Subject: Electric bow motor for saltwater boats

We sell to owners of open fishing boats of up to 1,600 kg. They want to creep along a shore, or hold against wind and tide, while standing anywhere on board with a rod in hand. Please design a bow-mount trolling motor with electric steering and a radio remote. We expect to build 20,000 a year, for the middle of the market, so cost matters but must not show after three seasons in salt and sun.

It must give 311 N of thrust on 24 V and draw no more than 1,060 W doing so. The boat has two 12 V batteries and a 60 A breaker. Bow decks stand up to 750 mm above the water, and the propeller's axis should still run 300 mm under it. Steering should cover a full circle and make a half turn within 4 seconds, also at full thrust.

One person stows and deploys it by hand, with no pull above 120 N. Stowed, it must lie low and stay put in a chop. The whole unit should weigh less than 20 kg. The mount has a deck area of 600 x 220 mm, cords aside, and is held by 1/4-20 bolts. The pod will brush sand and stumps, and the shaft must spring back rather than stay bent.

The remote needs left, right, faster, slower and propeller on/off. We also want a battery check on the mount, and a connection in the head for a compass accessory that we will sell later.

Our plant and regular suppliers cover machining, sheet metal, plastics and rubber, casting, forging, extrusion, welding, coating, motor winding and board assembly.

## Design

**What the brief comes down to**

A 750 mm deck and 300 mm of water ask for a propeller axis 1,050 mm below the deck. I allow 1,160 mm. Full thrust there is the main load case. About a stow pivot 26 mm above the deck it makes 311 N x 1.186 m = 369 N m. The steering must turn under that load, and one person must lift whatever hangs on the shaft.

**Tilt the shaft, leave the steering on deck**

A shaft that only slides straight up needs no pivot. But raising the pod by 822 mm would put the head's top 1.33 m above the deck while the boat runs. So the shaft slides up and then tilts 90 degrees. The pod ends up across the bow on two rests, with the shaft level 141 mm above the deck.

The steering gear could sit in the head. Pod, shaft and head weigh about 10 kg, or 98 N. With 3 kg of steering on top that becomes 128 N, over the limit. The gear therefore stays in a housing on the mount, and the shaft slides through it.

**A shaft that bends and comes back**

At the lower guide the moment is 311 N x 1.118 m = 348 N m. A 28.6 mm stainless tube with a 2 mm wall has a section modulus of 1,040 mm³. It would see 335 MPa, beyond annealed 316, and would stay bent. A pultruded glass-fibre tube, 28.6 x 17 mm, has 2,010 mm³ and sees 173 MPa against a strength of 600 MPa. It also weighs 1.1 kg against 1.8 kg. The price is flex: the propeller moves about 140 mm at full thrust.

**One pin against 5 kN**

The latch pin lies 73 mm ahead of the pivot, so it holds 369 / 0.073 = 5.1 kN, half at each wall. It is 12 mm 316 bar. From the middle of the 10.4 mm jaw to the middle of the 6 mm wall is 11.8 mm, which gives 176 MPa in bending. The wall sees 35 MPa under the pin.

An acetal carriage keeps the pin square and one spring pulls it home. Ramps on the housing push it aside on the way down. A foot lever draws it back 14 mm by a formed wire, and the lever's heel lands on the channel's flange, so that the wire doesn't take a heavy foot's full force.

**311 N within 1,060 W**

The propeller has two blades, 297 mm across the tips, with 90 mm pitch. The ideal power for 311 N through that disc, less the hub, is about 490 W. I estimate 4.5 N m at 1,700 rpm, or 800 W at the shaft, and 44 A x 24 V = 1,056 W from the batteries. At the same efficiencies a 250 mm propeller would draw about 1,290 W.

The motor drives the propeller directly. A 3 to 1 gear would cut the torque to 1.5 N m, but it adds gears and their noise under water. The motor is brushed, so two leads run down the shaft and one pulse-width stage feeds them.

The winding gives 0.105 N m an ampere, which takes 3.2 mWb through its 204 conductors. Half of that returns through each side of the magnet tube: 1.6 mWb in 7 x 146 mm is 1.6 T. A 5 mm wall would need 2.2 T and saturate. The tube must be magnetic, so it is mild steel, to be sprayed with zinc and painted. A ball bearing in the brush plate takes the thrust.

**Turning it under full thrust**

The output tube runs in two PTFE-lined bushings 135 mm apart. At full depth they carry 2.9 and 2.6 kN. At a friction of 0.1 and a radius of 17.5 mm they take 9.6 N m.

A 540-size motor gives 0.035 N m at 6,200 rpm. Four spur stages (66, 52, 52 and 72 teeth on pinions of 12) make 620 to 1. At 72 % efficiency that is 15.6 N m at 10 rpm. A self-locking worm would hold the heading better, but it is always below 50 % efficient. It would leave at most 10.8 N m, nearly all lost in the bushings. With spur gears, friction alone holds the heading.

The slow stages are steel. The three steel wheels are sintered; the first gear is acetal.

**Depth, and the catch for stowing**

A slit collar clamps the shaft and drops onto eight dogs on the output tube. It carries the shaft's weight and passes the steering torque by friction. The 6 N m left at full thrust is 420 N at the shaft's surface. With the weight added, that needs about 460 N in the collar's M6 bolt, at a friction of 0.15.

For stowing, the shaft lifts until its lower ring meets the housing, and a hook on the deploy lever catches the ring. Pressing that lever frees the hook, and then two toes push the pod off its rests.

**Salt, spray and leads**

Two lip seals guard the propeller shaft, and O-rings the pod's joints and bolts. The steering housing has a gasket and an O-ring at each bushing. The main board is potted in a die-cast tray on the channel floor, which carries off its heat. It limits the pod to 53 A, below the breaker.

A coiled cord runs to the head, where push-on terminals join it to the shaft's leads. The head is not sealed; slots in its base let water out. The meter sits in the centre cover, the receiver behind the right side plate, the tilt switch behind the left one, and the compass socket in a plug under the head.

**Making 20,000 a year**

The mount is one extruded 6063-T6 channel, sawn and milled: its walls, floor and flanges are the same section all along. Steering case, cover, nose and rear cap are A380 die castings, machined at bores, seats, joints and threads. Side plates, centre cover and head are moulded in ASA for the sun; collars, rests, deploy lever and propeller in PA6-GF30. The armature's 208 sheets come from a progressive die that locks them into a stack. Bearings, seals, shaft, magnets, steering motor, tilt switch, strap, screws and terminals are bought.

**Assembly and service**

The armature takes its brush gear in the open, then both go into the nose, followed by magnet tube and rear cap. The shaft is bonded into the nose. The steering housing is built on its own and pinned into the channel. The pod's shaft then goes up through it, and collar, head and the cord's upper end follow. Board, tilt switch, the remaining leads and covers come last, then the propeller.

The propeller comes off with one nut. With it and its pin off, two through-bolts open the pod to reach the brushes. A broken shaft means a new shaft, nose and lower ring together.

**Check against the brief**

- Thrust 311 N: estimated, to be tested, and missed by up to 3 % while it steers.
- 1,060 W: 1,056 W estimated for the propeller alone, to be tested. Steering adds about 31 W while it turns, which would go over, so the board is to trim the pod by the 27 W excess for as long as it turns. That takes up to 3 % of thrust; does the buyer accept that?
- 60 A breaker: 56 A with propeller and steering both at their nominal limits. The tolerance of those limits, and what the breaker still carries in hot sun, have to be worked out.
- Propeller depth: met, 410 mm under water from a 750 mm deck.
- Half turn in 4 s: 3 s at full thrust by calculation, to be tested, as it rests on the assumed friction.
- Full circle: about 400 degrees, to be tested. Only the cord's wrap ends it; there is no stop. A held key could tear the cord, so the steering needs a stop or a turn sensor.
- Pull below 120 N: 98 N plus friction, to be tested.
- Lying low: met, with the shaft 141 mm above the deck and the highest point, the deploy lever, at about 255 mm. Upright blades would reach 7 mm below deck level, so the user turns them level. The remote could start them in the hand, so a Hall switch on the channel's left wall looks for a magnet in the steering housing. A tilt of 10 degrees carries the magnet 10 mm past it. The board then cuts the pod's current, as it does if the switch's lead breaks, and the propeller stays off until the housing is down and its key is pressed again.
- Staying put in a chop: to be tested. With only the hook and the pod's weight to hold it, a knock on the deploy lever at speed would drop the pod. So a 25 mm polyester strap with a buckle, 700 mm long, is to come in the box; it isn't in the model yet. It goes round the pod, left of the shaft, and round the latch pin, a loop of about 500 mm, and comes off before the motor is lowered. An owner who leaves it off still runs that risk, so the deploy lever also needs a catch that closes by itself.
- Below 20 kg: 17.5 kg as a sum of estimates, without the breakaway, to be weighed.
- Deck area: met, about 535 x 189 mm with the foot lever pressed. Six 1/4-20 bolts hold it.
- Springing back: missed in a hard knock, and to be tested below that. The shaft reaches its strength at 1.08 kN at the propeller, and the pivot then sees about 12 kN. A dead stop of a 1,600 kg boat above roughly 0.6 m/s exceeds what the shaft can store. The pivot pin gives way sooner: with 8 mm from the middle of its bush to the middle of the wall, it sees about 280 MPa at 12 kN. Annealed 316 stays bent above 205 MPa, which is about 0.78 kN at the propeller. The mount needs a breakaway that lets the shaft swing aft above full thrust but below 0.7 kN. How it lets go and how it comes back have to be worked out; it adds cost and weight, and the model below doesn't have it.
- Salt and sun: to be tested. Under paint alone the magnet tube would rust at a deep scratch, so it is to get sprayed zinc beneath the paint, which the model doesn't show so far. That has to be tried on scratched samples. The channel is drawn as bare aluminium, which would pit beside its stainless screws; it needs anodising.
- Remote, battery check and compass connection: met as drawn, with keys for left, right, faster, slower and propeller, four lamps and a test key in the centre cover, and a six-pin socket under the head. The radio's reach from anywhere on board is to be tested.
- Cost: not costed.

One more weak spot: the skeg ends about 4.5 mm inside the circle of the blade tips, so on flat ground the blades touch first. The skeg has to reach at least 5 mm lower with the shaft straight, and about 40 mm lower to touch first at full thrust, when the bent shaft tips the propeller down.

Still to do:

1. Work out the breakaway, and test it, the switch and the strap; it can't be released without them.
2. Prove the zinc, which also holds up release.
3. Get the buyer's word on the thrust lost in turns, and program the board to suit before release.
4. Draw the other changes named above, work out the breaker's margin, run the remaining tests, and cost the whole at 20,000 a year, also before release.

design.py (build123d, millimetres) builds the pieces and their assembly, and ends with product, the parts list, where each made piece names the folder of its shop programs. Its other words: bodies: what moves as one, the first standing still; joins: how the copies of a body hold; joints: a tree, each at 0 in the pose drawn; after: joints that move first; holds_by: the pair that keeps a setting, or hand, or load; stops: copies that meet at the end of a range; loops: pins that close a linkage; couples: gears, screws, belts and cables; springs: their two ends; cables: drawn only; order: each copy with the way it comes from, and how far; show: about six seconds of the product at work; stands: false if it is held, hung or bolted down; mounted: what a wall, door or bench holds; carries: the load of its use; yearly: how many are made in a year; spec: the ratings, loads, sizes and flows of such a product; drives: what moves each axis; tools: tool points with their payload. Part 1 of 4:

FILE: design.py
"""Saltwater bow-mount trolling motor with electric steering and a radio remote: 24 V, 311 N."""

import math
from bisect import bisect
from functools import cache
from itertools import accumulate

from build123d import *


# The bow is at +x and the shaft at x = 0. Sizes of the mount and the steering housing count from the deck.
DECK = 1124
DRAFT = 1
WALL = 3  # moulded covers
RIB = 1.5
CLEAR = {3: 3.4, 4: 4.5, 5: 5.5, 6: 6.6}  # clearance holes, ISO 273

# Base channel
CHANNEL_REAR, CHANNEL_FRONT = -380, 80
CHANNEL_IN, CHANNEL_OUT, FLANGE = 52, 58, 78  # half widths
FLOOR, CHANNEL_TOP, CHANNEL_ROOT = 6, 68, 2
CHANNEL_SLOPE = [(CHANNEL_REAR, 30), (-335, CHANNEL_TOP)]
FLANGE_CORNER = 18
SHAFT_BAY_REAR, SHAFT_BAY_HALF, SHAFT_BAY_R = -54, 45, 6  # the steering case stands on the ledges beside it
DECK_HOLE = 7.1  # for 1/4-20 deck bolts
DECK_BOLTS = [(-355, 69), (-270, -69), *((x, side * 69) for x in (-197, -84) for side in (1, -1))]  # the right rear one is clear of the lever
PIN_D = 12
PIVOT, LATCH, LATCH_TRAVEL = (-115, 26), (-42, 26), 14
PIN_PLAY = 0.2
PLATE_SCREWS = [(-305, 45), (-22, 45)]
REST_SCREWS = [(31, 52), (68, 52)]
RETAINER_SCREW = (PIVOT[0], 58)
SPARE_HOLES, SPARE_FLOOR_HOLES = [(-278, 60), (-93, 60)], [(-371, side * 27) for side in (1, -1)]
BOOT_AT = (-331, 34)
TRAY_AT, TRAY_SIZE, TRAY_HEIGHT, TRAY_WALL, TRAY_POST = (-288, 0), (106, 100), 14.5, 3, 6
TRAY_SCREWS, TRAY_EAR, RESIN_BELOW_RIM = [(x, y) for x in (-59, 59) for y in (-35, 35)], 11, 0.4
SINK_AT, SINK_SIZE, SINK_GAP, GAP_PAD_T = (-8.5, 24), (30, 30), 0.8, 1  # under the power transistors and diodes
BOARD_SIZE, BOARD_T, BOARD_CORNER, BOARD_HOLE, LEAD_HOLE = (98, 92), 1.6, 2, 3.2, 4.4
BOARD_SCREWS = [(x, y) for x in (-43, 43) for y in (-40, 40)]
RELIEF_AT, RELIEF_SIZE, RELIEF_CHANNELS = (-371, 0), (13, 48, 10.5), (-18, 9, 17)
LEAD_D, HEAD_LEAD_D, RELIEF_GRIP = 6, 4, 0.85  # the channels are this share of their leads deep

# Tilt switch, on the left wall's outer face; its magnet is let into the steering case
TILT_AT, TILT_SCREWS = (-66, 56), [(-76, 48), (-56, 48)]
TILT_BODY, TILT_SWITCH_T = (-14, 14, -5, 13), 5
TILT_MAGNET, TILT_MAGNET_FLOOR = (10, 3), 45.8
TILT_LEAD_D, TILT_LEAD_HOLE = 3, (-246, 60)

# Latch
LEVER_AT, LEVER_T, LEVER_Y, LEVER_BORE = (-334, 20), 3, 67, 9.2
LEVER_BUSH_D, BUSH_STAND, BUSH_NECK = 14, 8.9, (9, 3.3)
LEVER_EYE, LEVER_EYE_D = (14, 38), 3.8
LEVER_SLANT, LEVER_ARM, LEVER_WIDTH = 149, 85.5, 13
LEVER_HEEL, OVERTRAVEL = (-24, -10), 2  # the heel lands on the flange 2 degrees after the pin has reached the end of its slots
LEVER_KEYS, LEVER_KEY_D = (70, 79), 4  # the pad is moulded through these holes
PAD_FROM, PAD_TO, PAD_THICK, PAD_SIDES = 64, 89, 18, (-4.5, 29)
WIRE_D, WIRE_Y, WIRE_HOOK, WIRE_BEND, WIRE_EYE_R, WIRE_EYE_TURN = 3, 62.3, 11, 4.5, 7.7, 300
WIRE_JOGS, WIRE_TAIL = [(-150, 46), (-132, 39.5), (-72, 37)], 20  # it runs level for the last 20
CLIP_GROOVE, CLIP_T = 9, 1.1  # DIN 6799
PIVOT_PIN_END, LATCH_PIN_END = 65, 68.5
CLIP_Y, EYE_CLIP_Y = 61.5, 64.6  # 2 of end play takes up the extrusion's tolerance
LATCH_SPRING_D, LATCH_SPRING_WIRE, LATCH_SPRING_H, SPRING_POST = 7.5, 0.9, 13.2, (-60, -10)
CARRIAGE, CARRIAGE_HALF, CARRIAGE_T, CARRIAGE_RAIL = (-103, SHAFT_BAY_REAR), 51.2, 2.6, 13  # it keeps the latch pin square
EAR_THICK, EAR_PRONG, CARRIAGE_BAR = 1.8, 5, (-101.5, 3, 9)  # the spring hooks round the bar: its x, thickness and span
RETAINER_WIDTH, RETAINER_DROP, RETAINER_GAP, RETAINER_T = 18, 24, 6.5, 3

# Side plates: outlines at the channel's wall and at the outer face
PLATE_FOOT, PLATE_BAND = 1, 17
PLATE_REAR = [(-391, -20), (-40, -20), (-40, 72), (-131, 93, 500), (-249, 104, 500), (-348, 96, 45), (-382, 50, 110)]
PLATE_REAR_FACE = [(-374, -20), (-45, -20), (-45, 43), (-150, 63, 500), (-250, 73, 400), (-338, 71, 28), (-366, 38, 80)]
PLATE_FRONT = [(-88, -20), (85, -20), (103, 52, 25), (97, 67, 5), (9, 85), (8, 90, 2), (-44, 90, 18), (-76, 55, 90)]
PLATE_FRONT_FACE = [(-70, -20), (78, -20), (96, 51, 20), (92, 61, 4), (3, 78), (2, 82, 1), (-36, 82, 14), (-60, 52, 80)]
PLATE_REAR_DEPTH, PLATE_FRONT_DEPTH = (-360, 32, -1.2), (-60, 34, -3)  # at x, depth, slope in degrees
PLATE_PANEL, PLATE_PANEL_DEPTH = [(-320, 6, 2), (-90, 6, 2), (-84, 46, 2), (-152, 59, 400), (-240, 68, 400), (-288, 68, 18)], 0.6
SCOOPS, SCOOP_END, SCOOP_R, SCOOP_DEPTH = [(-24, 65), (-44, 39), (-48, 17)], 56, 8, 3.4
PLATE_BOSS, PLATE_RECESS, PLATE_SEAT = 17.5, 12.6, 4
PLATE_RIB_FOOT = 19
PLATE_RIBS = [((-5, 27.5), (86, 27.5)), ((-5, 52), (88, 52)), ((-160, 8), (-160, 100)), ((-160, 56), (-70, 44)), ((-311, 52), (-345, 92))]
LEARN_HOLE, LEARN_HOLE_D = (-184, 73), 7
LEVER_SLOT = (-400, -368, 15, 62, 13)
RECEIVER_AT, RECEIVER_SIZE, RECEIVER_TOP, RECEIVER_WALL = (-214, 50), (94, 60, 9), 18, 1.3
RECEIVER_SCREWS, RECEIVER_PANEL = [(side * 36, -8) for side in (1, -1)], (-45, -19, -28, -13)
RECEIVER_BOARD, RECEIVER_BOARD_AT, RECEIVER_POST = (88, 54), 5.4, 6
RECEIVER_LEAD, RECEIVER_AERIAL = (-40, -12), (-40, 18)  # pads on its board
SOUNDER_AT, SOUNDER_D, LEARN_KEY_SIZE = (27, -11), 12.2, 6.6  # on the back of its board
RADIO_AT, RADIO_SIZE = (-14, 9), (20.7, 16, 1.8)

# Centre cover and battery meter
COVER_HALF, COVER_FRONT = 57.8, -229
COVER_PROFILE = [(-404, 1), (COVER_FRONT, 1), (COVER_FRONT - 2, 103, 3), (-290, 103, 300), (-352, 95, 48), (-392, 52, 110)]
COVER_TAB, COVER_TAB_SIZE = -276, (20, 8, 3)
COVER_REBATE, COVER_RIB, COVER_HOLLOW = (5, 1.2), -305, (5, 330)  # the step along each edge; a rib on each side; depth and radius of the hollow front
COVER_APRON = 22  # the front wall comes down between the channel's walls to this height, against spray
COVER_GROMMET, COVER_PAD, COVER_PAD_D = (-249, 0), 104, 18
COVER_NOTCH = (-296, 9)  # the receiver's lead crosses the wall here
METER_AT, METER_PANEL, METER_BOARD, METER_Z = (-318, 0), (-339, -277, -37, 37), (30, 76), 83
METER_LAMPS, METER_KEY, METER_SCREW, METER_LEADS = (-7, 2, 11, 20), -20, 32, (11.5, -18)
LAMP_D, METER_KEY_D, METER_FACE, MAT_HALF, MAT_HIGH = 3, 12, 99, 9, 6.5
KEY_STEM = 2.4  # just over the switches

# Pod rests
REST_DEPTH, REST_WALL, REST_SEAT = 14, 3.5, 4
REST_PROFILE = [(5, 38, 4), (82, 38), (82, 3, 2), (93, 3, 4), (107, 50, 40), (105, 91, 12), (42, 91, 42), (21, 115, 4), (10, 115, 4)]
REST_LIP = [(7, CHANNEL_TOP), (82, CHANNEL_TOP)]
REST_POCKETS = [(9.7, 48), (51, 82)]
REST_POCKET_H = (41.5, 67)
REST_CORE = [(11, 70.5, 1.5), (85.5, 70.5, 3), (85.5, 6.5, 1), (90.5, 6.5, 1), (103.5, 51, 36), (101.5, 87.5, 8), (40, 87.5, 40), (19, 111.5, 1), (13.5, 111.5, 1)]

# Cord boots and grommets
BOOT_NECK, BOOT_FLANGE, BOOT_FLANGE_T, BOOT_GROOVE = 18, 26, 4, 6
BOOT_ROOT, BOOT_TIP, BOOT_LENGTH, BOOT_SLOTS, BOOT_SLOT, BOOT_HOLE = 25, 17, 62, 6, 2, 21.8
CORD_D, POD_LEAD_D, THIN_LEAD_D = 11, 4.2, 5  # the cord has two cores of 6 mm2
CORD_SLOT = 13  # the left side plate slips over the cord here
GROMMET_HOLE, GROMMET_D, GROMMET_PANEL, GROMMET_FLANGE, GROMMET_BARB = 8, 12, 1.5, 1.8, 0.8

# Steering housing
HOUSING_REAR, HOUSING_FRONT, HOUSING_HALF, HOUSING_CORNER = -135, 60, 49.5, 12
HOUSING_FLOOR, HOUSING_TOP, HOUSING_WALL, HOUSING_EDGE = 33, 115, 4, 9
HOUSING_SPLIT = 67
CAST_DRAFT, GASKET_T, GASKET_GAP, GASKET_STOP = 1.5, 1, 0.8, 8.5  # a stop round each screw sets the gasket's squeeze
HOUSING_SCREWS = [(x, side * y) for x, y in ((HOUSING_REAR + 8.5, 29), (HOUSING_FRONT - 8.5, 24)) for side in (1, -1)]
CASE_BOSS, COVER_BOSS, DOWEL_BOSS, HOUSING_THREAD, SCREW_SEAL = 13, 8.6, 9, 12, (5.2, 9.5, 1)  # a bonded washer seals each screw's head
HOUSING_DOWELS, DOWEL_D, DOWEL_L = [(26, side * (HOUSING_HALF - 6)) for side in (1, -1)], 5, 16
NECK_D, NECK_STEP, NECK_END_D, NECK_END = 66, -26, 52, -46
NECK_FLAT = 23.1  # the deploy lever's toes pass here
LUG_OUT, LUG_T, LUG_R, NOTCH_PLAY, JAW_TIP = 48.4, 10.4, 13, 0.3, 3.5  # the jaws reach so far past the latch pin's middle
RAMP_TOP, RAMP_TIP, RAMP_SLANT, RAMP_OUT = 18, -5, 11, 44.5  # the greased ramp runs on as a tooth, through the shaft's bay, so that its flat meets the latch pin
LUG_STEP, LUG_FOOT, LUG_FRONT = -25, -6, 12  # where the lug thins, the foot's front, the lug's front
JAW_RIB_X, JAW_RIB_SLANT, POST_RIB_L = -43, 42, 22  # a rib runs from the neck to each side wall, over the latch pin; the last gear post's rib ends in one
PIVOT_BUSH, PIVOT_PAD = (14, 8, 20, 1), 50.7  # flanged plastic bush 12 x 14 x 9, ISO 3547: outside, sleeve, flange and its thickness; the pad that it seats on
SIDE_PAD, SIDE_PAD_T, NECK_CROWN, GUSSET_X, GUSSET_T = (-84, 26), 7, 55, 19, 5.5
HOOK_AT, HOOK_PIN_D, HOOK_PIN_L, HOOK_LUG_Y, HOOK_LUG_T = (44, 19), 6, 90, 39.3, 6.5
HOUSING_GROMMET, LEAD_BAY_R, LEAD_BAY_FLOOR = (-123, -16), 9.5, 95
BUMPER_Y, BUMPER_WIDTH = 41, 5
BUSH_BORE, BUSH_SEAT, BUSH_LENGTH, BUSH_FLANGE, BUSH_WALL = 35, 39, 14, 47, 2  # PTFE-lined flanged bush 35 x 39 x 16, ISO 3547
SEAT_LENGTH, GLAND, LIP_BORE, TUBE_RING = 20, 3.4, 36, (35, 2.5)  # an O-ring lies between each bushing and a lip of the casting
JOURNAL, TUBE_BODY, TUBE_BORE, GEAR_SEAT, GEAR_FLATS = 34.96, 42, 30, 40, 36.2
TUBE_FOOT, TUBE_TOP, COLLAR_SEAT, TUBE_NOTCH = -45.5, 122, 33.4, (8, 5)  # the O-ring passes clear over the collar's seat
LINER, LINERS_AT = (28.8, 31.8, 19), (-42.5, 93)  # slit guide rings for a 1-1/8 in rod, one inside each bushing: the shaft slides in them
CIRCLIP_GROOVE, CIRCLIP_T = 37.5, 1.75  # DIN 471, 40

# Gear train, from the output tube to the motor: module, wheel's teeth, pinion's teeth, direction to the pinion
STAGES = [(1.25, 66, 12, 162), (1, 52, 12, 240), (1, 52, 12, 188), (0.7, 72, 12, 109)]
ADDENDUM, TOOTH_SHIFT, BACKLASH = 0.95, 0.4, 0.2  # in modules
OUTPUT_GEAR_AT, OUTPUT_GEAR_WIDTH, GEAR_SEAT_TOP = 69, 16, 92.4
THIRD_GEAR, SECOND_GEAR, FIRST_GEAR = (56.6, 10, 30), (46.6, 7, 20), (39.7, 6, 17)  # height, wheel's width, whole length
THIRD_SEAT, SECOND_SEAT, PRESS = 12, 9.5, 0.04  # where the wheels are pressed onto their pinions
GEAR_PIN_D, GEAR_PIN_L, GEAR_BORE = 5, 60, 5.1
CASE_POST, COVER_POST, POST_CORE, POST_RIB, POST_RIB_FOOT = 9.4, 11, 4.6, 2.6, 91  # they carry the gear pins, 1 kN at the last stage
GEAR_POSTS = [(49.5, 87), (46.5, 87), (39.5, 87)]  # where the case's and the cover's bosses end
GEAR_PIN_DEPTH, PIN_SEAT = 7.5, 4.97  # the gear pins and the dowels are pressed into the case
SPACER_D, LONG_SPACER, SHORT_SPACER = 8, 10, 7
MOTOR_FACE, MOTOR_TURN, MOTOR_PLATE_T, MOTOR_POST, PINION_L = 51.5, 36, 2, 23, 8
MOTOR_POST_D, MOTOR_PILOT = 9, (6, 1.8)  # a milled pilot on each post sets the first mesh
MOTOR_PLATE = [(-29.5, -6.5, 5), (0, -14, 20), (29.5, -6.5, 5), (29.5, 6.5, 5), (0, 14, 20), (-29.5, 6.5, 5)]
# Brushed DC motor, size 540
MOTOR_D, MOTOR_BODY, MOTOR_CAP, MOTOR_TABS = 35.8, 50, 7, 6
MOTOR_SHAFT, MOTOR_SHAFT_L, MOTOR_BOSS, MOTOR_BOSS_H, MOTOR_SCREW, MOTOR_VENT = 3.175, 13, 13, 4.5, 12.5, 12

# Drive collar and depth collar
COLLAR_D, COLLAR_BODY, COLLAR_BORE, COLLAR_FLANGE_T = 42, 37.5, 28.7, 4
DRIVE_FOOT, DRIVE_TOP = 116, 124
DOGS, DOG_H, DOG_BORE, DOG_PLAY, DOG_ROOF, DOG_LAND = 8, 9, 31, 0.2, 40, 0.6  # play at each flank; the roofs turn the shaft home from any heading
COLLAR_TOP, COLLAR_TURN = 170, -35
EAR_AT, EAR_R, EAR_T, COLLAR_SLIT, NUT_POCKET = (24, 150), 11, 4.5, 3, 5
KNOB_SPAN, KNOB_HUB, KNOB_L, KNOB_NECK, KNOB_TURN = 44, 17, 24, 10, 35

# Deploy lever
DEPLOY_HALF, DEPLOY_WALL, DEPLOY_ROUND, DEPLOY_SPLAY = 44, 3.5, 18, 0.7
DEPLOY_FRONT = [(55, -60), (60, -25, 8), (89, -16, 24), (111, 45, 120), (112.5, 150)]
DEPLOY_EDGE = [(-50, -47, 5), (-50, -39, 5), (-42, -30, 6), (-34, -29, 6), (30, 27, 20), (66, 29.5, 5), (92, 92, 100), (110, 142, 1), (125, 142), (125, -45)]
HOOK_HALF, HOOK_BARB, HOOK_RAKE = 18, (22, -67.4), 13  # a pull on the raked barb passes through the pin, and doesn't open the hook
HOOK_PROFILE = [(31.5, -44), (31.5, HOOK_BARB[1] - 9.5 * math.tan(math.radians(HOOK_RAKE)), 0.8), (*HOOK_BARB, 0.5), (22, -77, 4), (42, -93, 5), (49, -88, 6), (57, -44)]
TOE_END, TOE_UNDER, TOE_T, TOE_GAP = -30, -38.9, 2.8, 23.6  # the toes push the lower ring, and so the pod off its rests, once the barb is clear
PADDLE_OVAL = (112, 16, 26)  # height, width and length
DEPLOY_SPRING_H, DEPLOY_SPRING_D, DEPLOY_SPRING_WIRE, DEPLOY_SPRING_X = 76, 11, 1.1, (58.3, 102)

# Shaft: 1-1/8 in glass composite, with a 1-1/8 x 18 thread at its foot
SHAFT_D, SHAFT_BORE, SHAFT_LENGTH, SHAFT_FOOT = 28.6, 17, 1372, 198
SHAFT_THREAD, SHAFT_PITCH = 38, 1.411
RING_D, RING_H, RING_EDGE, RING_WALL, RING_RIBS = 61, 20, 6, 3.5, 8
RING_LIP = 1.3  # the hook's barb catches behind it

# Head; heights count from the foot of its neck. Rows: x, right, left, bottom, top, fullness above and below, seam
HEAD_FOOT = 1476
HEAD_ROWS = [(-133, -48, 48, 34, 104, (2.6, 3.4), 67), (-60, -56, 56, 33, 122, (2.6, 3.4), 69), (0, -62, 62, 37, 139, (2.7, 3.2), 82), (45, -63, 63, 51, 148, (2.8, 3.2), 97),
             (90, -60, 60, 68, 152, (2.9, 3.2), 111), (130, -55, 55, 78, 153, (3, 3.2), 119), (193, -50, 50, 85, 152, (3, 3), 123)]
HEAD_DOMES = (27, 30)
HEAD_NECK = [(27, 0, 5), (29.5, 14, 40), (37, 27, 30), (46, 37, 14), (49, 60)]
SOCKET_D, SOCKET_BORE, SOCKET_WAIST = 35, 28.7, 62
CROSS_BOLT_H, CROSS_BOLT_L, CROSS_BOLT_SEAT = 83, 45, 17.7
HEAD_SCREWS = [(-88, 29, 68), (-88, -29, 68), (129, 29, 118), (129, -29, 118)]  # x, y, where the bosses meet
HEAD_PILOTS = (103, 103, 144, 144)  # where the pilot holes in the cover end
HEAD_RECESS, HEAD_SEAT, HEAD_BOSS = 9, 3, 9
HEAD_RIBS = [(-38, 62), (62, 92), (96, 104)]  # x and top
HEAD_BOOT, HEAD_PAD, HEAD_PLUG, PLUG_WINDOW = -97, 31, -70, 28
HEAD_OVAL, HEAD_DRAIN = (-118, -45, 22), (-62, -46, 30, 35)

# Pod; x counts from the shaft and radii from the propeller's axis
POD_H, POD_R = 146, 50
TUBE_REAR, TUBE_FRONT, CAP_REAR = -172, -26, -188
MAGNET_BORE, REGISTER, REGISTER_L, BEVEL, SPIGOT_L, POD_RING = 86, 93, 8, 2.8, 6, (93, 2)
NOSE = [(35, 50), (60, 49), (80, 46), (100, 40.5), (120, 32.5), (140, 22), (153, 13), (161, 0)]
NOSE_ROOM = [(TUBE_FRONT - SPIGOT_L, 44.4), (66, 43, 100), (112, 31.5, 100), (148, 11, 10), (151, 0)]
SKEG = [(-5, -47), (-15, -55), (-52, -134, 5), (-44, -145, 6), (-21, -138, 20), (118, -35), (80, -40), (40, -47)]
FIN, FIN_T, SKEG_T = [(10, 47), (50, 47), (90, 40), (100, 40), (10, 85)], 6, 6.5
POD_BOSS_D, POD_BOSS_TOP, WIRE_WAY, NOSE_THREAD = 41, 88, 19, 15
BOLT_R, BOLT_L, BOLT_BOSS, BOLT_BOSS_D, BOLT_RING, BOLT_SEAT = 39.5, 180, -20, 8, (5, 1.5), (7.4, 1.8)
KEY_HALF, KEY_ROOT, KEY_FLOOR, KEY_LENGTH, KEY_CORNER, KEY_PLAY = 4, 42.7, 46.3, 5, 1.6, 0.25  # a key on the nose clocks the magnet tube to the brushes
BRUSH_PLATE, BRUSH_PLATE_T, BRUSH_PLATE_R, PLATE_SCREW_R, BRUSH_TURN = 10, 5, 42.5, 39.5, 45  # the screws are reached past the armature
PLATE_PLAY, PLATE_PADS = 0.05, (5, 8.5, 5, 8.5)  # the plate's turned rim sits in four milled pads of these widths
MAIN_BEARING, MAIN_BEARING_AT = (10, 26, 8), 12  # 6000
BRUSH, COMMUTATOR_D, COMMUTATOR, COMMUTATOR_BARS = (14, 9, 12), 30, (-14, 9.6), 12  # brush: length, thickness, width
HOLDER_FROM, HOLDER_TO, HOLDER_T, HOLDER_FOOT, HOLDER_PLAY, HOLDER_RIVET = 17, 37, 0.8, 15, 0.15, (24, 10.5)
PIGTAIL_D, PIGTAIL_AT, BRUSH_WEAR = 3, 26.5, 6
HOLDER_LUG, LUG_HOLE = (26, 33, 17.6, 10), (3.4, 6.5)  # solder lugs: from, to, half width over both, height; their hole and its height
BRUSH_SPRING_D, BRUSH_SPRING_WIRE = 7, 0.6
MAGNET, MAGNET_T, MAGNET_ARC = (-148, -34), 7, 136
STACK_REAR, LAMINATION_T, LAMINATIONS, ARMATURE_D, SLOTS = -140, 0.5, 208, 70.6, 12
INTERLOCK_R, INTERLOCK_D, INTERLOCK_H, SLOT_COAT, SHAFT_COLLAR = 10.5, 3, 0.25, 0.3, 14
TOOTH_WIDTH, SLOT_FOOT, SLOT_TOP, SLOT_MOUTH, END_TURN = 5, 16, 32, 3, 18
CORE_D, LAMINATION_BORE, PROP_SHAFT_D, THRUST_SHOULDER, PROP_SHAFT_END = 12, 11.94, 10, -158.9, -249
REAR_BUSH, REAR_BUSH_AT = (16, 16, 22, 3), -168  # sintered bush 10 x 16 x 16, flange 22 x 3
SEAL_D, SEAL_W, SEAL_LEAD, CAP_HUB_END, CAP_WALL = 22, 7, (0.5, 1.3), -203, 5
DISC_SPRING = (20, 10.2, 0.5, 1.05)  # DIN 2093 C 20, as fitted
DRIVE_PIN_AT, DRIVE_PIN = -210, (4, 26)

# Propeller. Blade rows: height, y of the trailing and the leading edge, x of the middle, thickness
HUB_FRONT, HUB_REAR, HUB_WIDEST, HUB_R, HUB_WALL = -190, -249, -227, 49, 3.5
PROP_BOSS, PROP_SEAT, NUT_RECESS, ANODE, BLADE_EDGE = -207, -232, 26, (22, 5), 1.4
PROP_PITCH = 90  # with these blades it gives 311 N at 1700 rpm from 4.5 N m
BLADE_PLAN = [(30, -22, 34, -227, 5.6), (50, -19, 38, -227, 5.6), (70, -15, 39, -227, 5.1), (88, -13, 37, -227.5, 4.6), (104, -14, 32, -228, 4.1),
              (118, -17, 24, -229, 3.6), (129, -21, 14, -230.5, 3.2), (137, -25, 2, -234, 2.8), (142.5, -28, -10, -239, 2.4), (146, -27, -20, -244, 2)]

# Remote; it lies in its clip, face toward +z
REMOTE_AT, REMOTE_TILT = (-242, 61.8, 1489), -42
REMOTE_SIZE, REMOTE_HALF, REMOTE_WALL = (82, 118), 9, 2
REMOTE_EDGE = [(0, 0), (3, 0.5), (6, 2.4), (8, 5.6), (9, 10)]  # height, and how far the side has drawn in
REMOTE_SLOT_Y, REMOTE_SLOT, REMOTE_SCALLOP, REMOTE_NOTCH = 46, (24, 5), 7.7, (-4, 4, -56.7, -54.3)
KEYS_AT, CENTRE_KEY_R, CENTRE_KEY_FLAT, RING_KEYS, KEY_GAP, KEY_TOP = -4, 12, -8.5, (15, 28), 3, 11
KEY_ANGLES = [(-30, 40), (40, 90), (90, 140), (140, 210)]
REMOTE_SCREWS, REMOTE_SEAT = [(x, y) for x in (-16, 16) for y in (-44.5, 44.5)], 3.5  # outside the seal
REMOTE_STUDS = [(x, y) for x in (-17, 17) for y in (-32, 32)]  # they hold the board
REMOTE_POSTS = [(x, y) for x in (-26, 26) for y in (KEYS_AT - 10, KEYS_AT + 10)]  # behind the side keys
MAT_SKIRT, MAT_FLANGE, MAT_SQUEEZE, MAT_ROOF = (0.3, 1.5), (3.3, 1.5), 0.3, (4.6, 5.4)  # the keypad covers the board, and its flange is the seal
REMOTE_BOARD, REMOTE_BOARD_CORNER, REMOTE_HOLE = (61, 74), 14, 2.7
CLIP_SIDE, CLIP_PLATE_T = [(5, -58, 3), (5, -50, 1), (8, -50, 1), (8, -55), (36, -28, 40), (40, 14, 60), (30, 39, 1), (23, 41, 4), (19.5, 51, 0.6), (14, 49.5, 2)], 2.2
CLIP_HOOK, CLIP_BARB, CLIP_STRAP, CLIP_RAIL = (14, 1.8), 1, (29, -2, 4, 30), (20, 5)
CLIP_POST, CLIP_PLAY = (3, 8), 0.2  # a stiff post at each end of each slot takes the knocks off the hooks

# Standard parts: across flats or diameter, and heights
PAN_HEAD = {3: (5.6, 2.4), 4: (8, 3.1), 5: (9.5, 3.7), 6: (12, 4.6), 4.2: (8, 3.5), 2.9: (5.5, 2.4), 2.2: (4.2, 1.8)}
NUTS = {4: (7, 3.2, 0), 5: (8, 4.7, 1.5), 6: (10, 5.2, 0), 8: (13, 6.8, 2.4)}  # the last is the nylon collar
WASHERS = {5: (5.3, 10, 1), 8: (8.4, 16, 1.6), 10: (10.5, 20, 2), 12: (13, 24, 2.5)}
PLUG_D, PLUG_BODY, PLUG_L = 20, 18, 30
P_CLIP_AT, P_CLIP_W, P_CLIP_T, P_CLIP_REACH = (-283, 39), 12, 1.4, 17
HEAD_SOCKET_TAIL, HEAD_SOCKET_D, HEAD_SOCKET_L = 6, 13, 26  # for the compass board that is sold as an extra
TERMINALS = [(-210, 128), (-210, 152)]  # the battery posts
PUSH_ON_L, PUSH_ON_FOOT, HEAD_PUSH_ON, HEAD_PUSH_ON_SLANT = 32, 28, (-50, 7.5, 107), 20

# Where the leads end on the main board
BOARD_PADS = {"battery +": (-4, -17), "battery -": (-31, 7), "pod +": (-30, 38), "pod -": (-30, 23.5), "steering": (43, -31), "head": (-40, -17), "receiver": (33, -40), "meter": (-39, -29), "tilt": (43, -19.5)}

# The main board's larger parts, which shape its resin
RELAY_AT, RELAY_SIZE, BULK_CAPACITORS, BULK_D = (14, -10), 26, [(16.5, 36), (16.5, 17), (36.5, 26), (36.5, 7)], 18
STEERING_CAPACITOR, STEERING_CAPACITOR_D = (37.5, -8), 8
POWER_COLUMNS, DIODE_Y = [SINK_AT[0] + 7 * (k - 1.5) for k in range(4)], 32
SUPPRESSOR_AT, REGULATOR_AT, CONTROLLER_AT = (32, 41), (17, -36), (-14, -33)
SOCKET_BODIES = {"head": (-7.4, 5.4, -4.9, 4.9), "meter": (-4.5, 4.5, -5.4, 3), "receiver": (-5.4, 3, -4.5, 4.5), "steering": (-5.4, 2.7, -3.5, 3.5), "tilt": (-5.4, 3, -4.5, 4.5)}  # about their pads
BURIED_PARTS = [*(((x, DIODE_Y), (-2, 2, -2.7, 4.4), 2.5) for x in POWER_COLUMNS), (SUPPRESSOR_AT, (-4.7, 4.7, -3.1, 3.1), 2.5), (REGULATOR_AT, (-3.2, 3.2, -6.3, 4.2), 1.8), (CONTROLLER_AT, (-3.5, 3.5, -4.3, 4.3), 1.8)]

COIL_AXIS, COIL_R, COIL_TURNS = [(-332, 100, 148), (-275, 66, 205), (-114, 14, 221)], 18.5, 15
STEERING_RANGE, HOOK_CLEAR, HOOK_SWING, TOE_PUSH = 200, 6.5, 15, 10

LOW = (Align.CENTER, Align.CENTER, Align.MIN)
HIGH = (Align.CENTER, Align.CENTER, Align.MAX)
CUT, KEEP = Mode.SUBTRACT, Mode.INTERSECT
SIDES = (1, -1)


def tan(degrees):
    return math.tan(math.radians(degrees))


def polar(radius, degrees, about=(0, 0)):
    return about[0] + radius * math.cos(math.radians(degrees)), about[1] + radius * math.sin(math.radians(degrees))


def around(points):
    return zip([points[-1], *points[:-1]], points, [*points[1:], points[0]])


def outline(points):
    """A face from corners (u, v) or (u, v, radius)."""
    runs = []
    for before, here, after in around(points):
        corner, radius = Vector(*here[:2]), here[2] if len(here) > 2 else 0
        back, on = (Vector(*before[:2]) - corner).normalized(), (Vector(*after[:2]) - corner).normalized()
        half = math.radians(back.get_angle(on)) / 2
        reach = radius / math.tan(half)
        runs.append([corner + back * reach, corner + (back + on).normalized() * (radius / math.sin(half) - radius), corner + on * reach] if radius else [corner])
    edges = []
    for _, run, following in around(runs):
        if len(run) == 3:
            edges.append(Edge.make_three_point_arc(*run))
        if (run[-1] - following[0]).length > 1e-6:
            edges.append(Edge.make_line(run[-1], following[0]))
    return Face(Wire(edges))


def inset(points, by):
    """The corners of an outline that lies so far inside another."""
    way = math.copysign(1, sum(a[0] * b[1] - b[0] * a[1] for _, a, b in around(points)))
    moved = []
    for before, here, after in around(points):
        a, b = ((Vector(*q[:2]) - Vector(*p[:2])).normalized() for p, q in ((before, here), (here, after)))
        shift = Vector(-a.Y - b.Y, a.X + b.X) * (way * by / (1 + a.dot(b)))
        radius = here[2] if len(here) > 2 else 0
        moved.append((here[0] + shift.X, here[1] + shift.Y, radius and max(radius - by * way * math.copysign(1, a.cross(b).Z), 0.3)))
    return moved


def rectangle(u0, u1, v0, v1, radius=0):
    return [(u0, v0, radius), (u1, v0, radius), (u1, v1, radius), (u0, v1, radius)]


def square(size, at=(0, 0)):
    return rectangle(at[0] - size / 2, at[0] + size / 2, at[1] - size / 2, at[1] + size / 2)


def faceted(*levels):
    """A ruled loft through outlines, each given as (plane, corners)."""
    return Solid.make_loft([plane * outline(points).outer_wire() for plane, points in levels], ruled=True)


def drafted(points, start, end, draft=DRAFT, on=Plane.XY):
    """An outline extruded from one height to another, narrowing by the draft as it goes."""
    if not draft:
        return Solid.extrude(on.offset(start) * outline(points), on.z_dir * (end - start))
    return faceted((on.offset(start), points), (on.offset(end), inset(points, abs(end - start) * tan(draft))))


def peg(d, start, end, draft=0, at=(0, 0), on=Plane.XY):
    """A boss or hole that is d across at its start and narrows by the draft toward its end."""
    foot, length = Plane(on.from_local_coords((*at, start)), x_dir=on.x_dir, z_dir=on.z_dir * math.copysign(1, end - start)), abs(end - start)
    return Solid.make_cone(d / 2, d / 2 - length * tan(draft), length, foot) if draft else Solid.make_cylinder(d / 2, length, foot)


def sink(d, size, face, way, at=(0, 0), on=Plane.XY):
    """The 45 degree lead-in of a hole that runs from a face along the way."""
    return peg(d + 2 * size, face, face + way * size, 45, at, on)


def rib(a, b, thick, start, end, draft=-DRAFT):
    """A wall from one point to another."""
    across = math.degrees(math.atan2(b[1] - a[1], b[0] - a[0])) + 90
    return drafted([polar(side * thick / 2, across, at) for at, side in ((a, -1), (b, -1), (b, 1), (a, 1))], start, end, draft)


def turned(points):
    """Corners (radius, z) revolved about z."""
    return Solid.revolve(Plane.XZ * outline(points), 360, Axis.Z)


def turned_along_x(points):
    """Corners (x, radius) revolved about x."""
    return Solid.revolve(outline(points), 360, Axis.X)


def hexagon(across_flats):
    return [polar(across_flats / math.sqrt(3), 60 * k) for k in range(6)]


def section(x, y0, y1, z0, z1, n, mid, slope, side):
    """The outline across x: y0 to y1 wide at height mid, z0 to z1 high. n (above, below): 2 is an ellipse, 6 nearly square. Both halves lean in by the slope."""
    y, half, edges = (y0 + y1) / 2, (y1 - y0) / 2, []
    for high, power in zip((z1 - mid, z0 - mid), n):
        lean = min(slope * abs(high), 0.6 * half)
        turns = [k * math.pi / 400 for k in range(401)]
        rise = [abs(math.sin(t)) ** (2 / power) if 0 < k < 400 else 0 for k, t in enumerate(turns)]
        fine = [Vector(x, y + (half - lean * r) * math.copysign(abs(math.cos(t)) ** (2 / power), math.cos(t)), mid + high * r) for t, r in zip(turns, rise)]
        run = [0, *accumulate((b - a).length for a, b in zip(fine, fine[1:]))]
        spots = [(bisect(run, s := run[-1] * k / 12) - 1, s) for k in range(1, 12)]
        points = [fine[0], *(fine[i] + (fine[i + 1] - fine[i]) * ((s - run[i]) / (run[i + 1] - run[i])) for i, s in spots), fine[-1]]
        ways = [Vector(0, -lean, way * high).normalized() * (run[-1] / 12) for way in SIDES]
        edges.append(Edge.make_spline(points, ways, parameters=list(range(13)), scale=False))
    return Wire([edges[side < 0], Edge.make_line((x, y0, mid), (x, y1, mid))])


def domed(row, depth):
    """Rows that close an end with a dome."""
    x, y0, y1, z0, z1, n, mid = row
    return [(x + depth * (1 - math.sqrt(1 - f * f)), y0 * f, y1 * f, mid + (z0 - mid) * f, mid + (z1 - mid) * f, n, mid) for f in (0.12, 0.2, 0.3, 0.4, 0.5, 0.6, 0.7, 0.8, 0.87, 0.93, 0.97, 0.99, 1)]


def even(rows):
    """Rows at even steps, on curves that pass through the given ones and never overshoot them."""
    flat = [(*r[:5], *r[5], r[6]) for r in rows]
    steps = [math.hypot(b[0] - a[0], max(abs(v - u) for u, v in zip(a[1:5], b[1:5]))) for a, b in zip(flat, flat[1:])]
    rates = [[(v - u) / h for u, v in zip(a, b)] for a, b, h in zip(flat, flat[1:], steps)]
    slopes = [rates[0], *([2 * p * q / (p + q) if p * q > 0 else 0 for p, q in zip(a, b)] for a, b in zip(rates, rates[1:])), rates[-1]]
    out, count = [], min(max(round(sum(steps) / 15), 20), 40)
    for i in range(count):
        s, k = i * sum(steps) / (count - 1), 0
        while k < len(steps) - 1 and s > steps[k]:
            s, k = s - steps[k], k + 1
        t, h = s / steps[k], steps[k]
        r = [(1 + 2 * t) * (1 - t) ** 2 * a + t * (1 - t) ** 2 * h * p + t * t * (3 - 2 * t) * b + t * t * (t - 1) * h * q for a, b, p, q in zip(flat[k], flat[k + 1], slopes[k], slopes[k + 1])]
        out.append((*r[:5], (r[5], r[6]), r[7]))
    return out


def laid(rows, wall, domes):
    """The rows of a body, or of the room inside its wall, with both ends domed."""
    if wall:
        slope = lambda k, i: (rows[min(k + 1, len(rows) - 1)][i] - rows[max(k - 1, 0)][i]) / (rows[min(k + 1, len(rows) - 1)][0] - rows[max(k - 1, 0)][0])
        rows = [(r[0], *(r[i] + wall * math.hypot(1, slope(k, i)) * (1 if i % 2 else -1) for i in range(1, 5)), *r[5:]) for k, r in enumerate(rows)]
    for way, depth in zip(SIDES, domes):
        first, rest = (rows[0], rows[1:]) if way > 0 else (rows[-1], rows[-2::-1])
        rows = (domed((first[0] + way * wall, *first[1:]), way * (depth - wall)) + rest)[::way]
    return even(rows)


def half_body(rows, domes, side, wall=0, draft=1.5):
    """The half of a smooth body above (1) or below (-1) its seam; with a wall, the room inside, which reaches 1 past the seam."""
    rows = [(*r[:6], r[6] - side * bool(wall)) for r in laid(rows, wall, domes)]
    near = [(rows[max(k - 1, 0)], rows[min(k + 1, len(rows) - 1)]) for k in range(len(rows))]
    steep = [min(math.hypot(1, max(abs(b[1] - a[1]), abs(b[2] - a[2])) / (b[0] - a[0])), 4) for a, b in near]
    return Solid.make_loft([section(*r, tan(draft) * s, side) for r, s in zip(rows, steep)])


ACROSS = Plane.XZ  # sketches in the side view; they extrude toward the right side, -y


def channel_section():
    half = [(FLANGE, 0), (FLANGE, FLOOR, 1), (CHANNEL_OUT, FLOOR, CHANNEL_ROOT), (CHANNEL_OUT, CHANNEL_TOP, 0.5), (CHANNEL_IN, CHANNEL_TOP, 0.5), (CHANNEL_IN, FLOOR, CHANNEL_ROOT)]
    return half + [(-p[0], *p[1:]) for p in reversed(half)]


def wall_threads(side):
    """Tapped holes (x, height, size) of the left (1) or right (-1) wall."""
    holes = [(*at, 6) for at in PLATE_SCREWS + REST_SCREWS]
    return holes + ([(*LEVER_AT, 6), (*RETAINER_SCREW, 4)] if side < 0 else [(*at, 3) for at in TILT_SCREWS])


def floor_threads():
    return [(TRAY_AT[0] + x, TRAY_AT[1] + y, 4) for x, y in TRAY_SCREWS] + [(*RELIEF_AT, 5), (*SPRING_POST, 4)]


def make_base_channel():
    with BuildPart() as channel:
        with BuildSketch(Plane.YZ.offset(CHANNEL_REAR)):
            add(outline(channel_section()))
        extrude(amount=CHANNEL_FRONT - CHANNEL_REAR)
        with BuildSketch(ACROSS):
            add(outline([*CHANNEL_SLOPE, (CHANNEL_REAR, CHANNEL_TOP)]))
            with Locations((LATCH[0] - LATCH_TRAVEL / 2, LATCH[1])):
                SlotCenterToCenter(LATCH_TRAVEL, PIN_D + PIN_PLAY)
            with Locations(PIVOT):
                Circle((PIN_D + PIN_PLAY / 2) / 2)
            with Locations(*SPARE_HOLES):
                Circle(CLEAR[5] / 2)
        extrude(amount=FLANGE, both=True, mode=CUT)
        with BuildSketch():
            add(outline(rectangle(SHAFT_BAY_REAR, CHANNEL_FRONT + 2 * SHAFT_BAY_R, -SHAFT_BAY_HALF, SHAFT_BAY_HALF, SHAFT_BAY_R)))
            for side in SIDES:
                add(outline([(CHANNEL_REAR, side * FLANGE), (CHANNEL_REAR, side * (FLANGE - FLANGE_CORNER)), (CHANNEL_REAR + FLANGE_CORNER, side * FLANGE)][::side]))
            with Locations(*DECK_BOLTS, *SPARE_FLOOR_HOLES):
                Circle(DECK_HOLE / 2)
            for x, y, size in floor_threads():
                with Locations((x, y)):
                    Circle(size / 2)
        extrude(amount=FLOOR, mode=CUT)
        boot_notch = rectangle(BOOT_AT[0] - BOOT_NECK / 2, BOOT_AT[0] + BOOT_NECK / 2, BOOT_AT[1] - BOOT_NECK / 2, 2 * CHANNEL_TOP, 4.5)
        add(drafted(boot_notch, -CHANNEL_IN, -CHANNEL_OUT, 0, ACROSS), mode=CUT)
        add([peg(size, -side * CHANNEL_IN, -side * CHANNEL_OUT, 0, (x, h), ACROSS) for side in SIDES for x, h, size in wall_threads(side)], mode=CUT)
        add([peg(CLEAR[5], CHANNEL_IN, CHANNEL_OUT, 0, P_CLIP_AT, ACROSS), peg(CLEAR[4], -CHANNEL_IN, -CHANNEL_OUT, 0, TILT_LEAD_HOLE, ACROSS), *(sink(PIN_D + PIN_PLAY / 2, 0.6, side * CHANNEL_OUT, -side, PIVOT, ACROSS) for side in SIDES)], mode=CUT)
    return channel.part


def plate_face(depth, below=0):
    x, z, slope = depth
    return Plane((0, 0, z - below - x * tan(slope)), x_dir=(1, 0, tan(slope)), z_dir=(-tan(slope), 0, 1))


def scoop(x, height, grow):
    """A round-nosed flute that fades out toward the bow."""
    radius, face = SCOOP_R + grow, plate_face(PLATE_FRONT_DEPTH)
    flute = turned([(0, -radius), (radius, -radius, radius), (radius, 160), (0, 160)])
    rise = face.x_dir + face.z_dir * (SCOOP_DEPTH / (SCOOP_END - x))
    return Plane(face.from_local_coords((x, height, SCOOP_R - SCOOP_DEPTH)), x_dir=face.z_dir - rise * (rise.dot(face.z_dir) / rise.dot(rise)), z_dir=rise) * flute


@cache
def plate_body(wall=0):
    """A side plate's outer body or, with a wall, the room inside; z points outward from the channel."""
    with BuildPart() as plate:
        for edge, face, depth, band in ((PLATE_REAR, PLATE_REAR_FACE, PLATE_REAR_DEPTH, PLATE_BAND), (PLATE_FRONT, PLATE_FRONT_FACE, PLATE_FRONT_DEPTH, PLATE_BAND + 4)):
            add(faceted((Plane.XY.offset(-wall), inset(edge, wall)), (Plane.XY.offset(band - 0.6 * wall), inset(edge, wall + 1)), (plate_face(depth, wall), inset(face, 0.35 * wall))))
        add([scoop(x, height, wall) for x, height in SCOOPS], mode=CUT)
    return plate.part


def plate_trims():
    """The foot, and the gap in which the pod rest stands."""
    foot = drafted([(PLATE_FOOT, -5), (PLATE_FOOT + 0.8, 40), (-30, 40), (-30, -5)], -420, 120, 0, Plane.YZ)
    return [foot, drafted(rectangle(REST_PROFILE[0][0] - 2, 130, -30, 130), -5, REST_DEPTH + 0.5)]


def plate_openings(side):
    """Holes and notches; side is 1 on the left and -1 on the right."""
    holes = [peg(PLATE_RECESS, PLATE_SEAT, 40, -DRAFT, at) for at in PLATE_SCREWS]
    if side > 0:
        return holes + [peg(BOOT_HOLE, 24, 40, -DRAFT, BOOT_AT), rib((BOOT_AT[0], -10), BOOT_AT, CORD_SLOT, 24, 40)]
    return holes + [peg(LEARN_HOLE_D, 18, 40, -DRAFT, LEARN_HOLE)]


def lever_slot():
    return drafted(rectangle(*LEVER_SLOT[:4]), -5, LEVER_SLOT[4], 2)


def side_plate(side):
    receiver_bosses = [(RECEIVER_AT[0] + x, RECEIVER_AT[1] + h) for x, h in RECEIVER_SCREWS] * (side < 0)
    tab_half, tab_top = COVER_TAB_SIZE[0] / 2 + 0.3, CHANNEL_TOP + COVER_TAB_SIZE[2] + 0.2
    with BuildPart() as inside:
        add([peg(PLATE_BOSS, 0, 40, -DRAFT, at) for at in PLATE_SCREWS])
        add([rib(a, b, RIB, PLATE_RIB_FOOT, 40, -0.5) for a, b in PLATE_RIBS])
        add([drafted(rectangle(x - RIB / 2, x + RIB / 2, 8, 110), PLATE_RIB_FOOT, 40, -0.5) for x, _ in PLATE_SCREWS])
        add([drafted(rectangle(x - RIB / 2, x + RIB / 2, CHANNEL_TOP, 110), 0.5, 40, -0.5) for x in (COVER_TAB - tab_half - RIB / 2, COVER_TAB + tab_half + RIB / 2)])
        add(drafted(rectangle(COVER_TAB - tab_half - 1, COVER_TAB + tab_half + 1, tab_top, tab_top + RIB), 0.5, 40, -0.5))  # holds the centre cover down
        for at in receiver_bosses:
            add(peg(6.5, RECEIVER_TOP, 40, -DRAFT, at))
        add(plate_body(WALL / 2), mode=KEEP)
    with BuildPart() as plate:
        add(plate_body())
        add(plate_body(WALL), mode=CUT)
        add(inside.part.solids())
        add(drafted(PLATE_PANEL, -PLATE_PANEL_DEPTH, 1, -30, plate_face(PLATE_REAR_DEPTH)), mode=CUT)
        add(plate_trims() + plate_openings(side), mode=CUT)
        add([peg(CLEAR[6], 0, PLATE_SEAT, DRAFT, at) for at in PLATE_SCREWS], mode=CUT)
        if side < 0:
            add([lever_slot(), *(peg(2.3, RECEIVER_TOP, RECEIVER_TOP + 7.7, 0, at) for at in receiver_bosses)], mode=CUT)
    return plate.part


def make_right_side_plate():
    return side_plate(-1)


def make_left_side_plate():
    with BuildPart() as plate:
        add(mirror_z(side_plate(1)))
    return plate.part


def mirror_z(shape):
    return shape.mirror(Plane.XY)


@cache
def cover_body(wall=0, lower=0):
    """The centre cover's outer body or the room inside it."""
    profile = inset([(p[0], p[1] - 2 * wall * (p[1] < 2), *p[2:]) for p in COVER_PROFILE], wall + lower)
    with BuildPart() as cover:
        add(drafted(profile, -FLANGE, FLANGE, 0, ACROSS))
        half = COVER_HALF - wall
        add(drafted([(-half, -10), (half, -10), (half - 1.2, 110), (1.2 - half, 110)], -420, 0, 0, Plane.YZ), mode=KEEP)
        deep, radius = COVER_HOLLOW
        add(peg(2 * (radius + wall), -10, 110, -DRAFT, (COVER_FRONT - deep + radius, 0)), mode=CUT)
    return cover.part


def cover_trims():
    """The cover sits on the walls' tops, clear of their slopes, and lets the leads out behind."""
    seat = [(CHANNEL_REAR - 1.5, -10), (0, -10), (0, CHANNEL_TOP), (CHANNEL_SLOPE[1][0] - 30, CHANNEL_TOP), (CHANNEL_REAR - 0.3, CHANNEL_SLOPE[0][1])]
    notch = [(COVER_NOTCH[0] - 5, 60), (COVER_NOTCH[0] + 5, 60), (COVER_NOTCH[0] + 4, CHANNEL_TOP + COVER_NOTCH[1], 3), (COVER_NOTCH[0] - 4, CHANNEL_TOP + COVER_NOTCH[1], 3)]
    leads = [(-26, -5), (26, -5), (25, 15, 4), (-25, 15, 4)]
    apron = drafted(rectangle(COVER_FRONT - 12, COVER_FRONT + 5, 0.6 - CHANNEL_IN, CHANNEL_IN - 0.6), CHANNEL_TOP + 1, COVER_APRON, 0.6)
    return [drafted(seat, -FLANGE, FLANGE, 0, ACROSS).cut(apron), drafted(notch, CHANNEL_IN - 2, FLANGE, 0, ACROSS), drafted(leads, -420, -390, 0, Plane.YZ)]


def cover_holes():
    lamps = [peg(LAMP_D + 0.3, 92, 110, -0.5, (METER_AT[0], y)) for y in METER_LAMPS]
    return [*lamps, peg(METER_KEY_D + 0.5, 92, 110, -0.5, (METER_AT[0], METER_KEY)), peg(GROMMET_HOLE, COVER_PAD - GROMMET_PANEL, 110, 0, COVER_GROMMET)]


def make_centre_cover():
    x, (tab_l, tab_w, tab_t) = METER_AT[0], COVER_TAB_SIZE
    bosses = [(x, side * METER_SCREW) for side in SIDES]
    with BuildPart() as panel:
        add(drafted(rectangle(*METER_PANEL, 12), 80, 110, -3))
        add(cover_body(0, 0.6), mode=CUT)
    with BuildPart() as rebates:
        add([drafted(rectangle(-420, 0, side * (COVER_HALF - COVER_REBATE[0]), side * FLANGE), 20, 110, 0) for side in SIDES])
        add(cover_body(0, COVER_REBATE[1]), mode=CUT)
    with BuildPart() as ribs:  # they hold the keys' mat down on the board
        add([drafted(rectangle(x + side * (MAT_HALF - RIB), x + side * MAT_HALF, METER_KEY - 5, METER_LAMPS[-1] + 4), METER_Z + BOARD_T + MAT_HIGH, 110, -DRAFT) for side in SIDES])
        add(cover_body(WALL / 2), mode=KEEP)
    with BuildPart() as cover:
        add(cover_body())
        add(cover_body(WALL), mode=CUT)
        add([*cover_trims(), panel.part, *rebates.part.solids()], mode=CUT)
        add([rib((COVER_RIB, side * (COVER_HALF - 2)), (COVER_RIB, side * (COVER_HALF + 3)), 2, CHANNEL_TOP, CHANNEL_TOP + 20, DRAFT) for side in SIDES])
        add(peg(COVER_PAD_D, COVER_PAD - WALL, COVER_PAD, DRAFT, COVER_GROMMET))
        add(peg(GROMMET_D + 1.5, COVER_PAD - GROMMET_PANEL, COVER_PAD - 2 * WALL, -10, COVER_GROMMET), mode=CUT)
        add([drafted(rectangle(COVER_TAB - tab_l / 2, COVER_TAB + tab_l / 2, side * (COVER_HALF - 2), side * (COVER_HALF + tab_w)), CHANNEL_TOP, CHANNEL_TOP + tab_t) for side in SIDES])
        add([*ribs.part.solids(), *(peg(6.5, METER_Z + BOARD_T, METER_FACE - 1, -DRAFT, at) for at in bosses)])
        add([*cover_holes(), *(peg(2.35, METER_Z + BOARD_T, METER_Z + 12, 0.6, at) for at in bosses)], mode=CUT)
    return cover.part


METER_SCREWS = [(0, side * METER_SCREW) for side in SIDES]
RECEIVER_HOLES = [(x, -h) for x, h in RECEIVER_SCREWS]  # the board lies face down
LEARN_KEY = (LEARN_HOLE[0] - RECEIVER_AT[0], LEARN_HOLE[1] - RECEIVER_AT[1])


def board_blank(size, holes, hole_d=BOARD_HOLE, corner=BOARD_CORNER):
    with BuildPart() as board:
        with BuildSketch():
            RectangleRounded(*size, corner)
            with Locations(*holes):
                Circle(hole_d / 2, mode=CUT)
        extrude(amount=BOARD_T)
    return board.part


def make_main_board():
    with BuildPart() as board:
        add(board_blank(BOARD_SIZE, BOARD_SCREWS))
        add([peg(LEAD_HOLE, 0, BOARD_T, 0, BOARD_PADS[name]) for name in ("battery +", "battery -", "pod +", "pod -")], mode=CUT)
    return board.part


def make_meter_board():
    return board_blank(METER_BOARD, METER_SCREWS)


def make_receiver_board():
    return board_blank(RECEIVER_BOARD, RECEIVER_HOLES, RECEIVER_POST + 0.3)

def make_meter_keys():
    """One clear silicone mat: a light pipe over each lamp, and the test key. It stands on the meter board."""
    top, roof = METER_FACE - METER_Z - BOARD_T + 1, MAT_HIGH - 1.5
    plan = rectangle(-MAT_HALF, MAT_HALF, METER_KEY - 8, METER_LAMPS[-1] + 7, 3)
    with BuildPart() as keys:
        add(drafted(plan, 0, MAT_HIGH))
        add(drafted(inset(plan, 1.5), 0, roof), mode=CUT)
        add([peg(LAMP_D, roof, top - 0.5, 0, (0, y)) for y in METER_LAMPS])
        add(peg(METER_KEY_D, roof, top, DRAFT, (0, METER_KEY)))
        add(peg(5, roof, KEY_STEM, DRAFT, (0, METER_KEY)))
    return keys.part


def sink_outline():
    (x, y), (length, width) = SINK_AT, SINK_SIZE
    return rectangle(x - length / 2, x + length / 2, y - width / 2, y + width / 2, 2)


TRAY_PLAN = rectangle(-TRAY_SIZE[0] / 2, TRAY_SIZE[0] / 2, -TRAY_SIZE[1] / 2, TRAY_SIZE[1] / 2, 4)


def tray_room(top):
    with BuildPart() as room:
        add(drafted(inset(TRAY_PLAN, TRAY_WALL + 0.3), TRAY_WALL, top, -2))
        fillet(room.faces().sort_by(Axis.Z)[0].edges(), 0.6)
        add([peg(7, TRAY_POST, TRAY_WALL, -4, at) for at in BOARD_SCREWS], mode=CUT)
        add(drafted(sink_outline(), TRAY_POST - SINK_GAP, TRAY_WALL, -10), mode=CUT)
    return room.part


def make_board_tray():
    """The board is screwed to its posts and potted; its ears lie outside the resin."""
    half = TRAY_EAR / 2
    with BuildPart() as tray:
        add(drafted(TRAY_PLAN, 0, TRAY_HEIGHT, CAST_DRAFT))
        add([drafted(rectangle(x - math.copysign(TRAY_EAR, x), x + math.copysign(half, x), y - half, y + half, half - 0.5), 0, TRAY_WALL, 3) for x, y in TRAY_SCREWS])
        add(tray_room(TRAY_HEIGHT), mode=CUT)
        add([*(peg(3, 0, TRAY_POST, 0, at) for at in BOARD_SCREWS), *(peg(CLEAR[4], 0, TRAY_WALL, -2, at) for at in TRAY_SCREWS)], mode=CUT)
    return tray.part


def make_main_potting():
    """The relay, the capacitors and the sealed sockets stand out of it. It flows round the small parts, whose room is left out"""
    top = TRAY_POST + BOARD_T
    with BuildPart() as resin:
        add(tray_room(TRAY_HEIGHT - RESIN_BELOW_RIM))
        add(drafted(rectangle(-BOARD_SIZE[0] / 2, BOARD_SIZE[0] / 2, -BOARD_SIZE[1] / 2, BOARD_SIZE[1] / 2, BOARD_CORNER), TRAY_POST, top, 0), mode=CUT)
        add([drafted(sink_outline(), TRAY_POST - SINK_GAP, TRAY_POST, 0), *(peg(PAN_HEAD[3][0], top, top + PAN_HEAD[3][1], 0, at) for at in BOARD_SCREWS)], mode=CUT)
        add([drafted(square(RELAY_SIZE, RELAY_AT), top, TRAY_HEIGHT, 0), *(peg(BULK_D, top, TRAY_HEIGHT, 0, at) for at in BULK_CAPACITORS)], mode=CUT)
        add([peg(STEERING_CAPACITOR_D, top, TRAY_HEIGHT, 0, STEERING_CAPACITOR), *(Pos(*BOARD_PADS[name]) * drafted(rectangle(*body), top, TRAY_HEIGHT, 0) for name, body in SOCKET_BODIES.items())], mode=CUT)
        add([Pos(*at) * drafted(rectangle(*body), top, top + high, 0) for at, body, high in BURIED_PARTS], mode=CUT)
    return resin.part


def make_gap_pad():
    with BuildPart() as gap_pad:
        add(drafted(sink_outline(), 0, GAP_PAD_T, 0))
    return gap_pad.part


RECEIVER_PLAN = rectangle(-RECEIVER_SIZE[0] / 2, RECEIVER_SIZE[0] / 2, -RECEIVER_SIZE[1] / 2, RECEIVER_SIZE[1] / 2, 4)


def receiver_room(top):
    """Two posts carry the board and run on to the rim, so that the screws pass outside the resin."""
    with BuildPart() as room:
        add(drafted(inset(RECEIVER_PLAN, RECEIVER_WALL), RECEIVER_WALL, top, -DRAFT))
        for at in RECEIVER_SCREWS:
            add([peg(RECEIVER_POST + 1.6, RECEIVER_BOARD_AT, RECEIVER_WALL, -DRAFT, at), peg(RECEIVER_POST, RECEIVER_BOARD_AT, RECEIVER_SIZE[2], DRAFT, at)], mode=CUT)
    return room.part


def make_receiver_case():
    height = RECEIVER_SIZE[2]
    with BuildPart() as case:
        add([drafted(RECEIVER_PLAN, 0, height, -DRAFT), drafted(rectangle(*RECEIVER_PANEL, 2), 0, -0.6, 5)])
        add([receiver_room(height), *(peg(3.2, 0, height, -0.5, at) for at in RECEIVER_SCREWS)], mode=CUT)
    return case.part


def make_receiver_potting():
    """The learn key and the sounder stand out of it. It flows round the small parts, whose room is left out"""
    (length, width), back, rim = RECEIVER_BOARD, RECEIVER_BOARD_AT + BOARD_T, RECEIVER_SIZE[2]
    with BuildPart() as resin:
        add(receiver_room(rim - RESIN_BELOW_RIM))
        add(drafted(rectangle(-length / 2, length / 2, -width / 2, width / 2, BOARD_CORNER), RECEIVER_BOARD_AT, back, 0), mode=CUT)
        add([peg(SOUNDER_D, back, rim, 0, (SOUNDER_AT[0], -SOUNDER_AT[1])), drafted(square(LEARN_KEY_SIZE, LEARN_KEY), back, rim, 0)], mode=CUT)
        with Locations((RADIO_AT[0], -RADIO_AT[1], RECEIVER_BOARD_AT)):
            Box(*RADIO_SIZE, align=HIGH, mode=CUT)
    return resin.part


def relief_channels():
    channel = lambda y, r: [(y - r - 0.3, -1), (y + r + 0.3, -1), (y + r + 0.1, 2 * r * RELIEF_GRIP, r - 0.2), (y - r - 0.1, 2 * r * RELIEF_GRIP, r - 0.2)]
    return [drafted(channel(y, d / 2), -RELIEF_SIZE[0], RELIEF_SIZE[0], 0, Plane.YZ) for y, d in zip(RELIEF_CHANNELS, (HEAD_LEAD_D, LEAD_D, LEAD_D))]


def make_strain_relief():
    length, width, height = RELIEF_SIZE
    plan, half = rectangle(-length / 2, length / 2, -width / 2, width / 2, 3), length / 2 - 2.5
    with BuildPart() as relief:
        add(drafted(plan, 0, height))
        add([drafted(rectangle(-half, half, side * 4.5, side * (width / 2 - 2.5), 1), LEAD_D + 1.5, height, -DRAFT) for side in SIDES], mode=CUT)
        add([*relief_channels(), drafted(rectangle(-half, half, -13, -4.5, 1), 0, LEAD_D - 1), peg(CLEAR[5], 0, height, 0.6)], mode=CUT)
    return relief.part
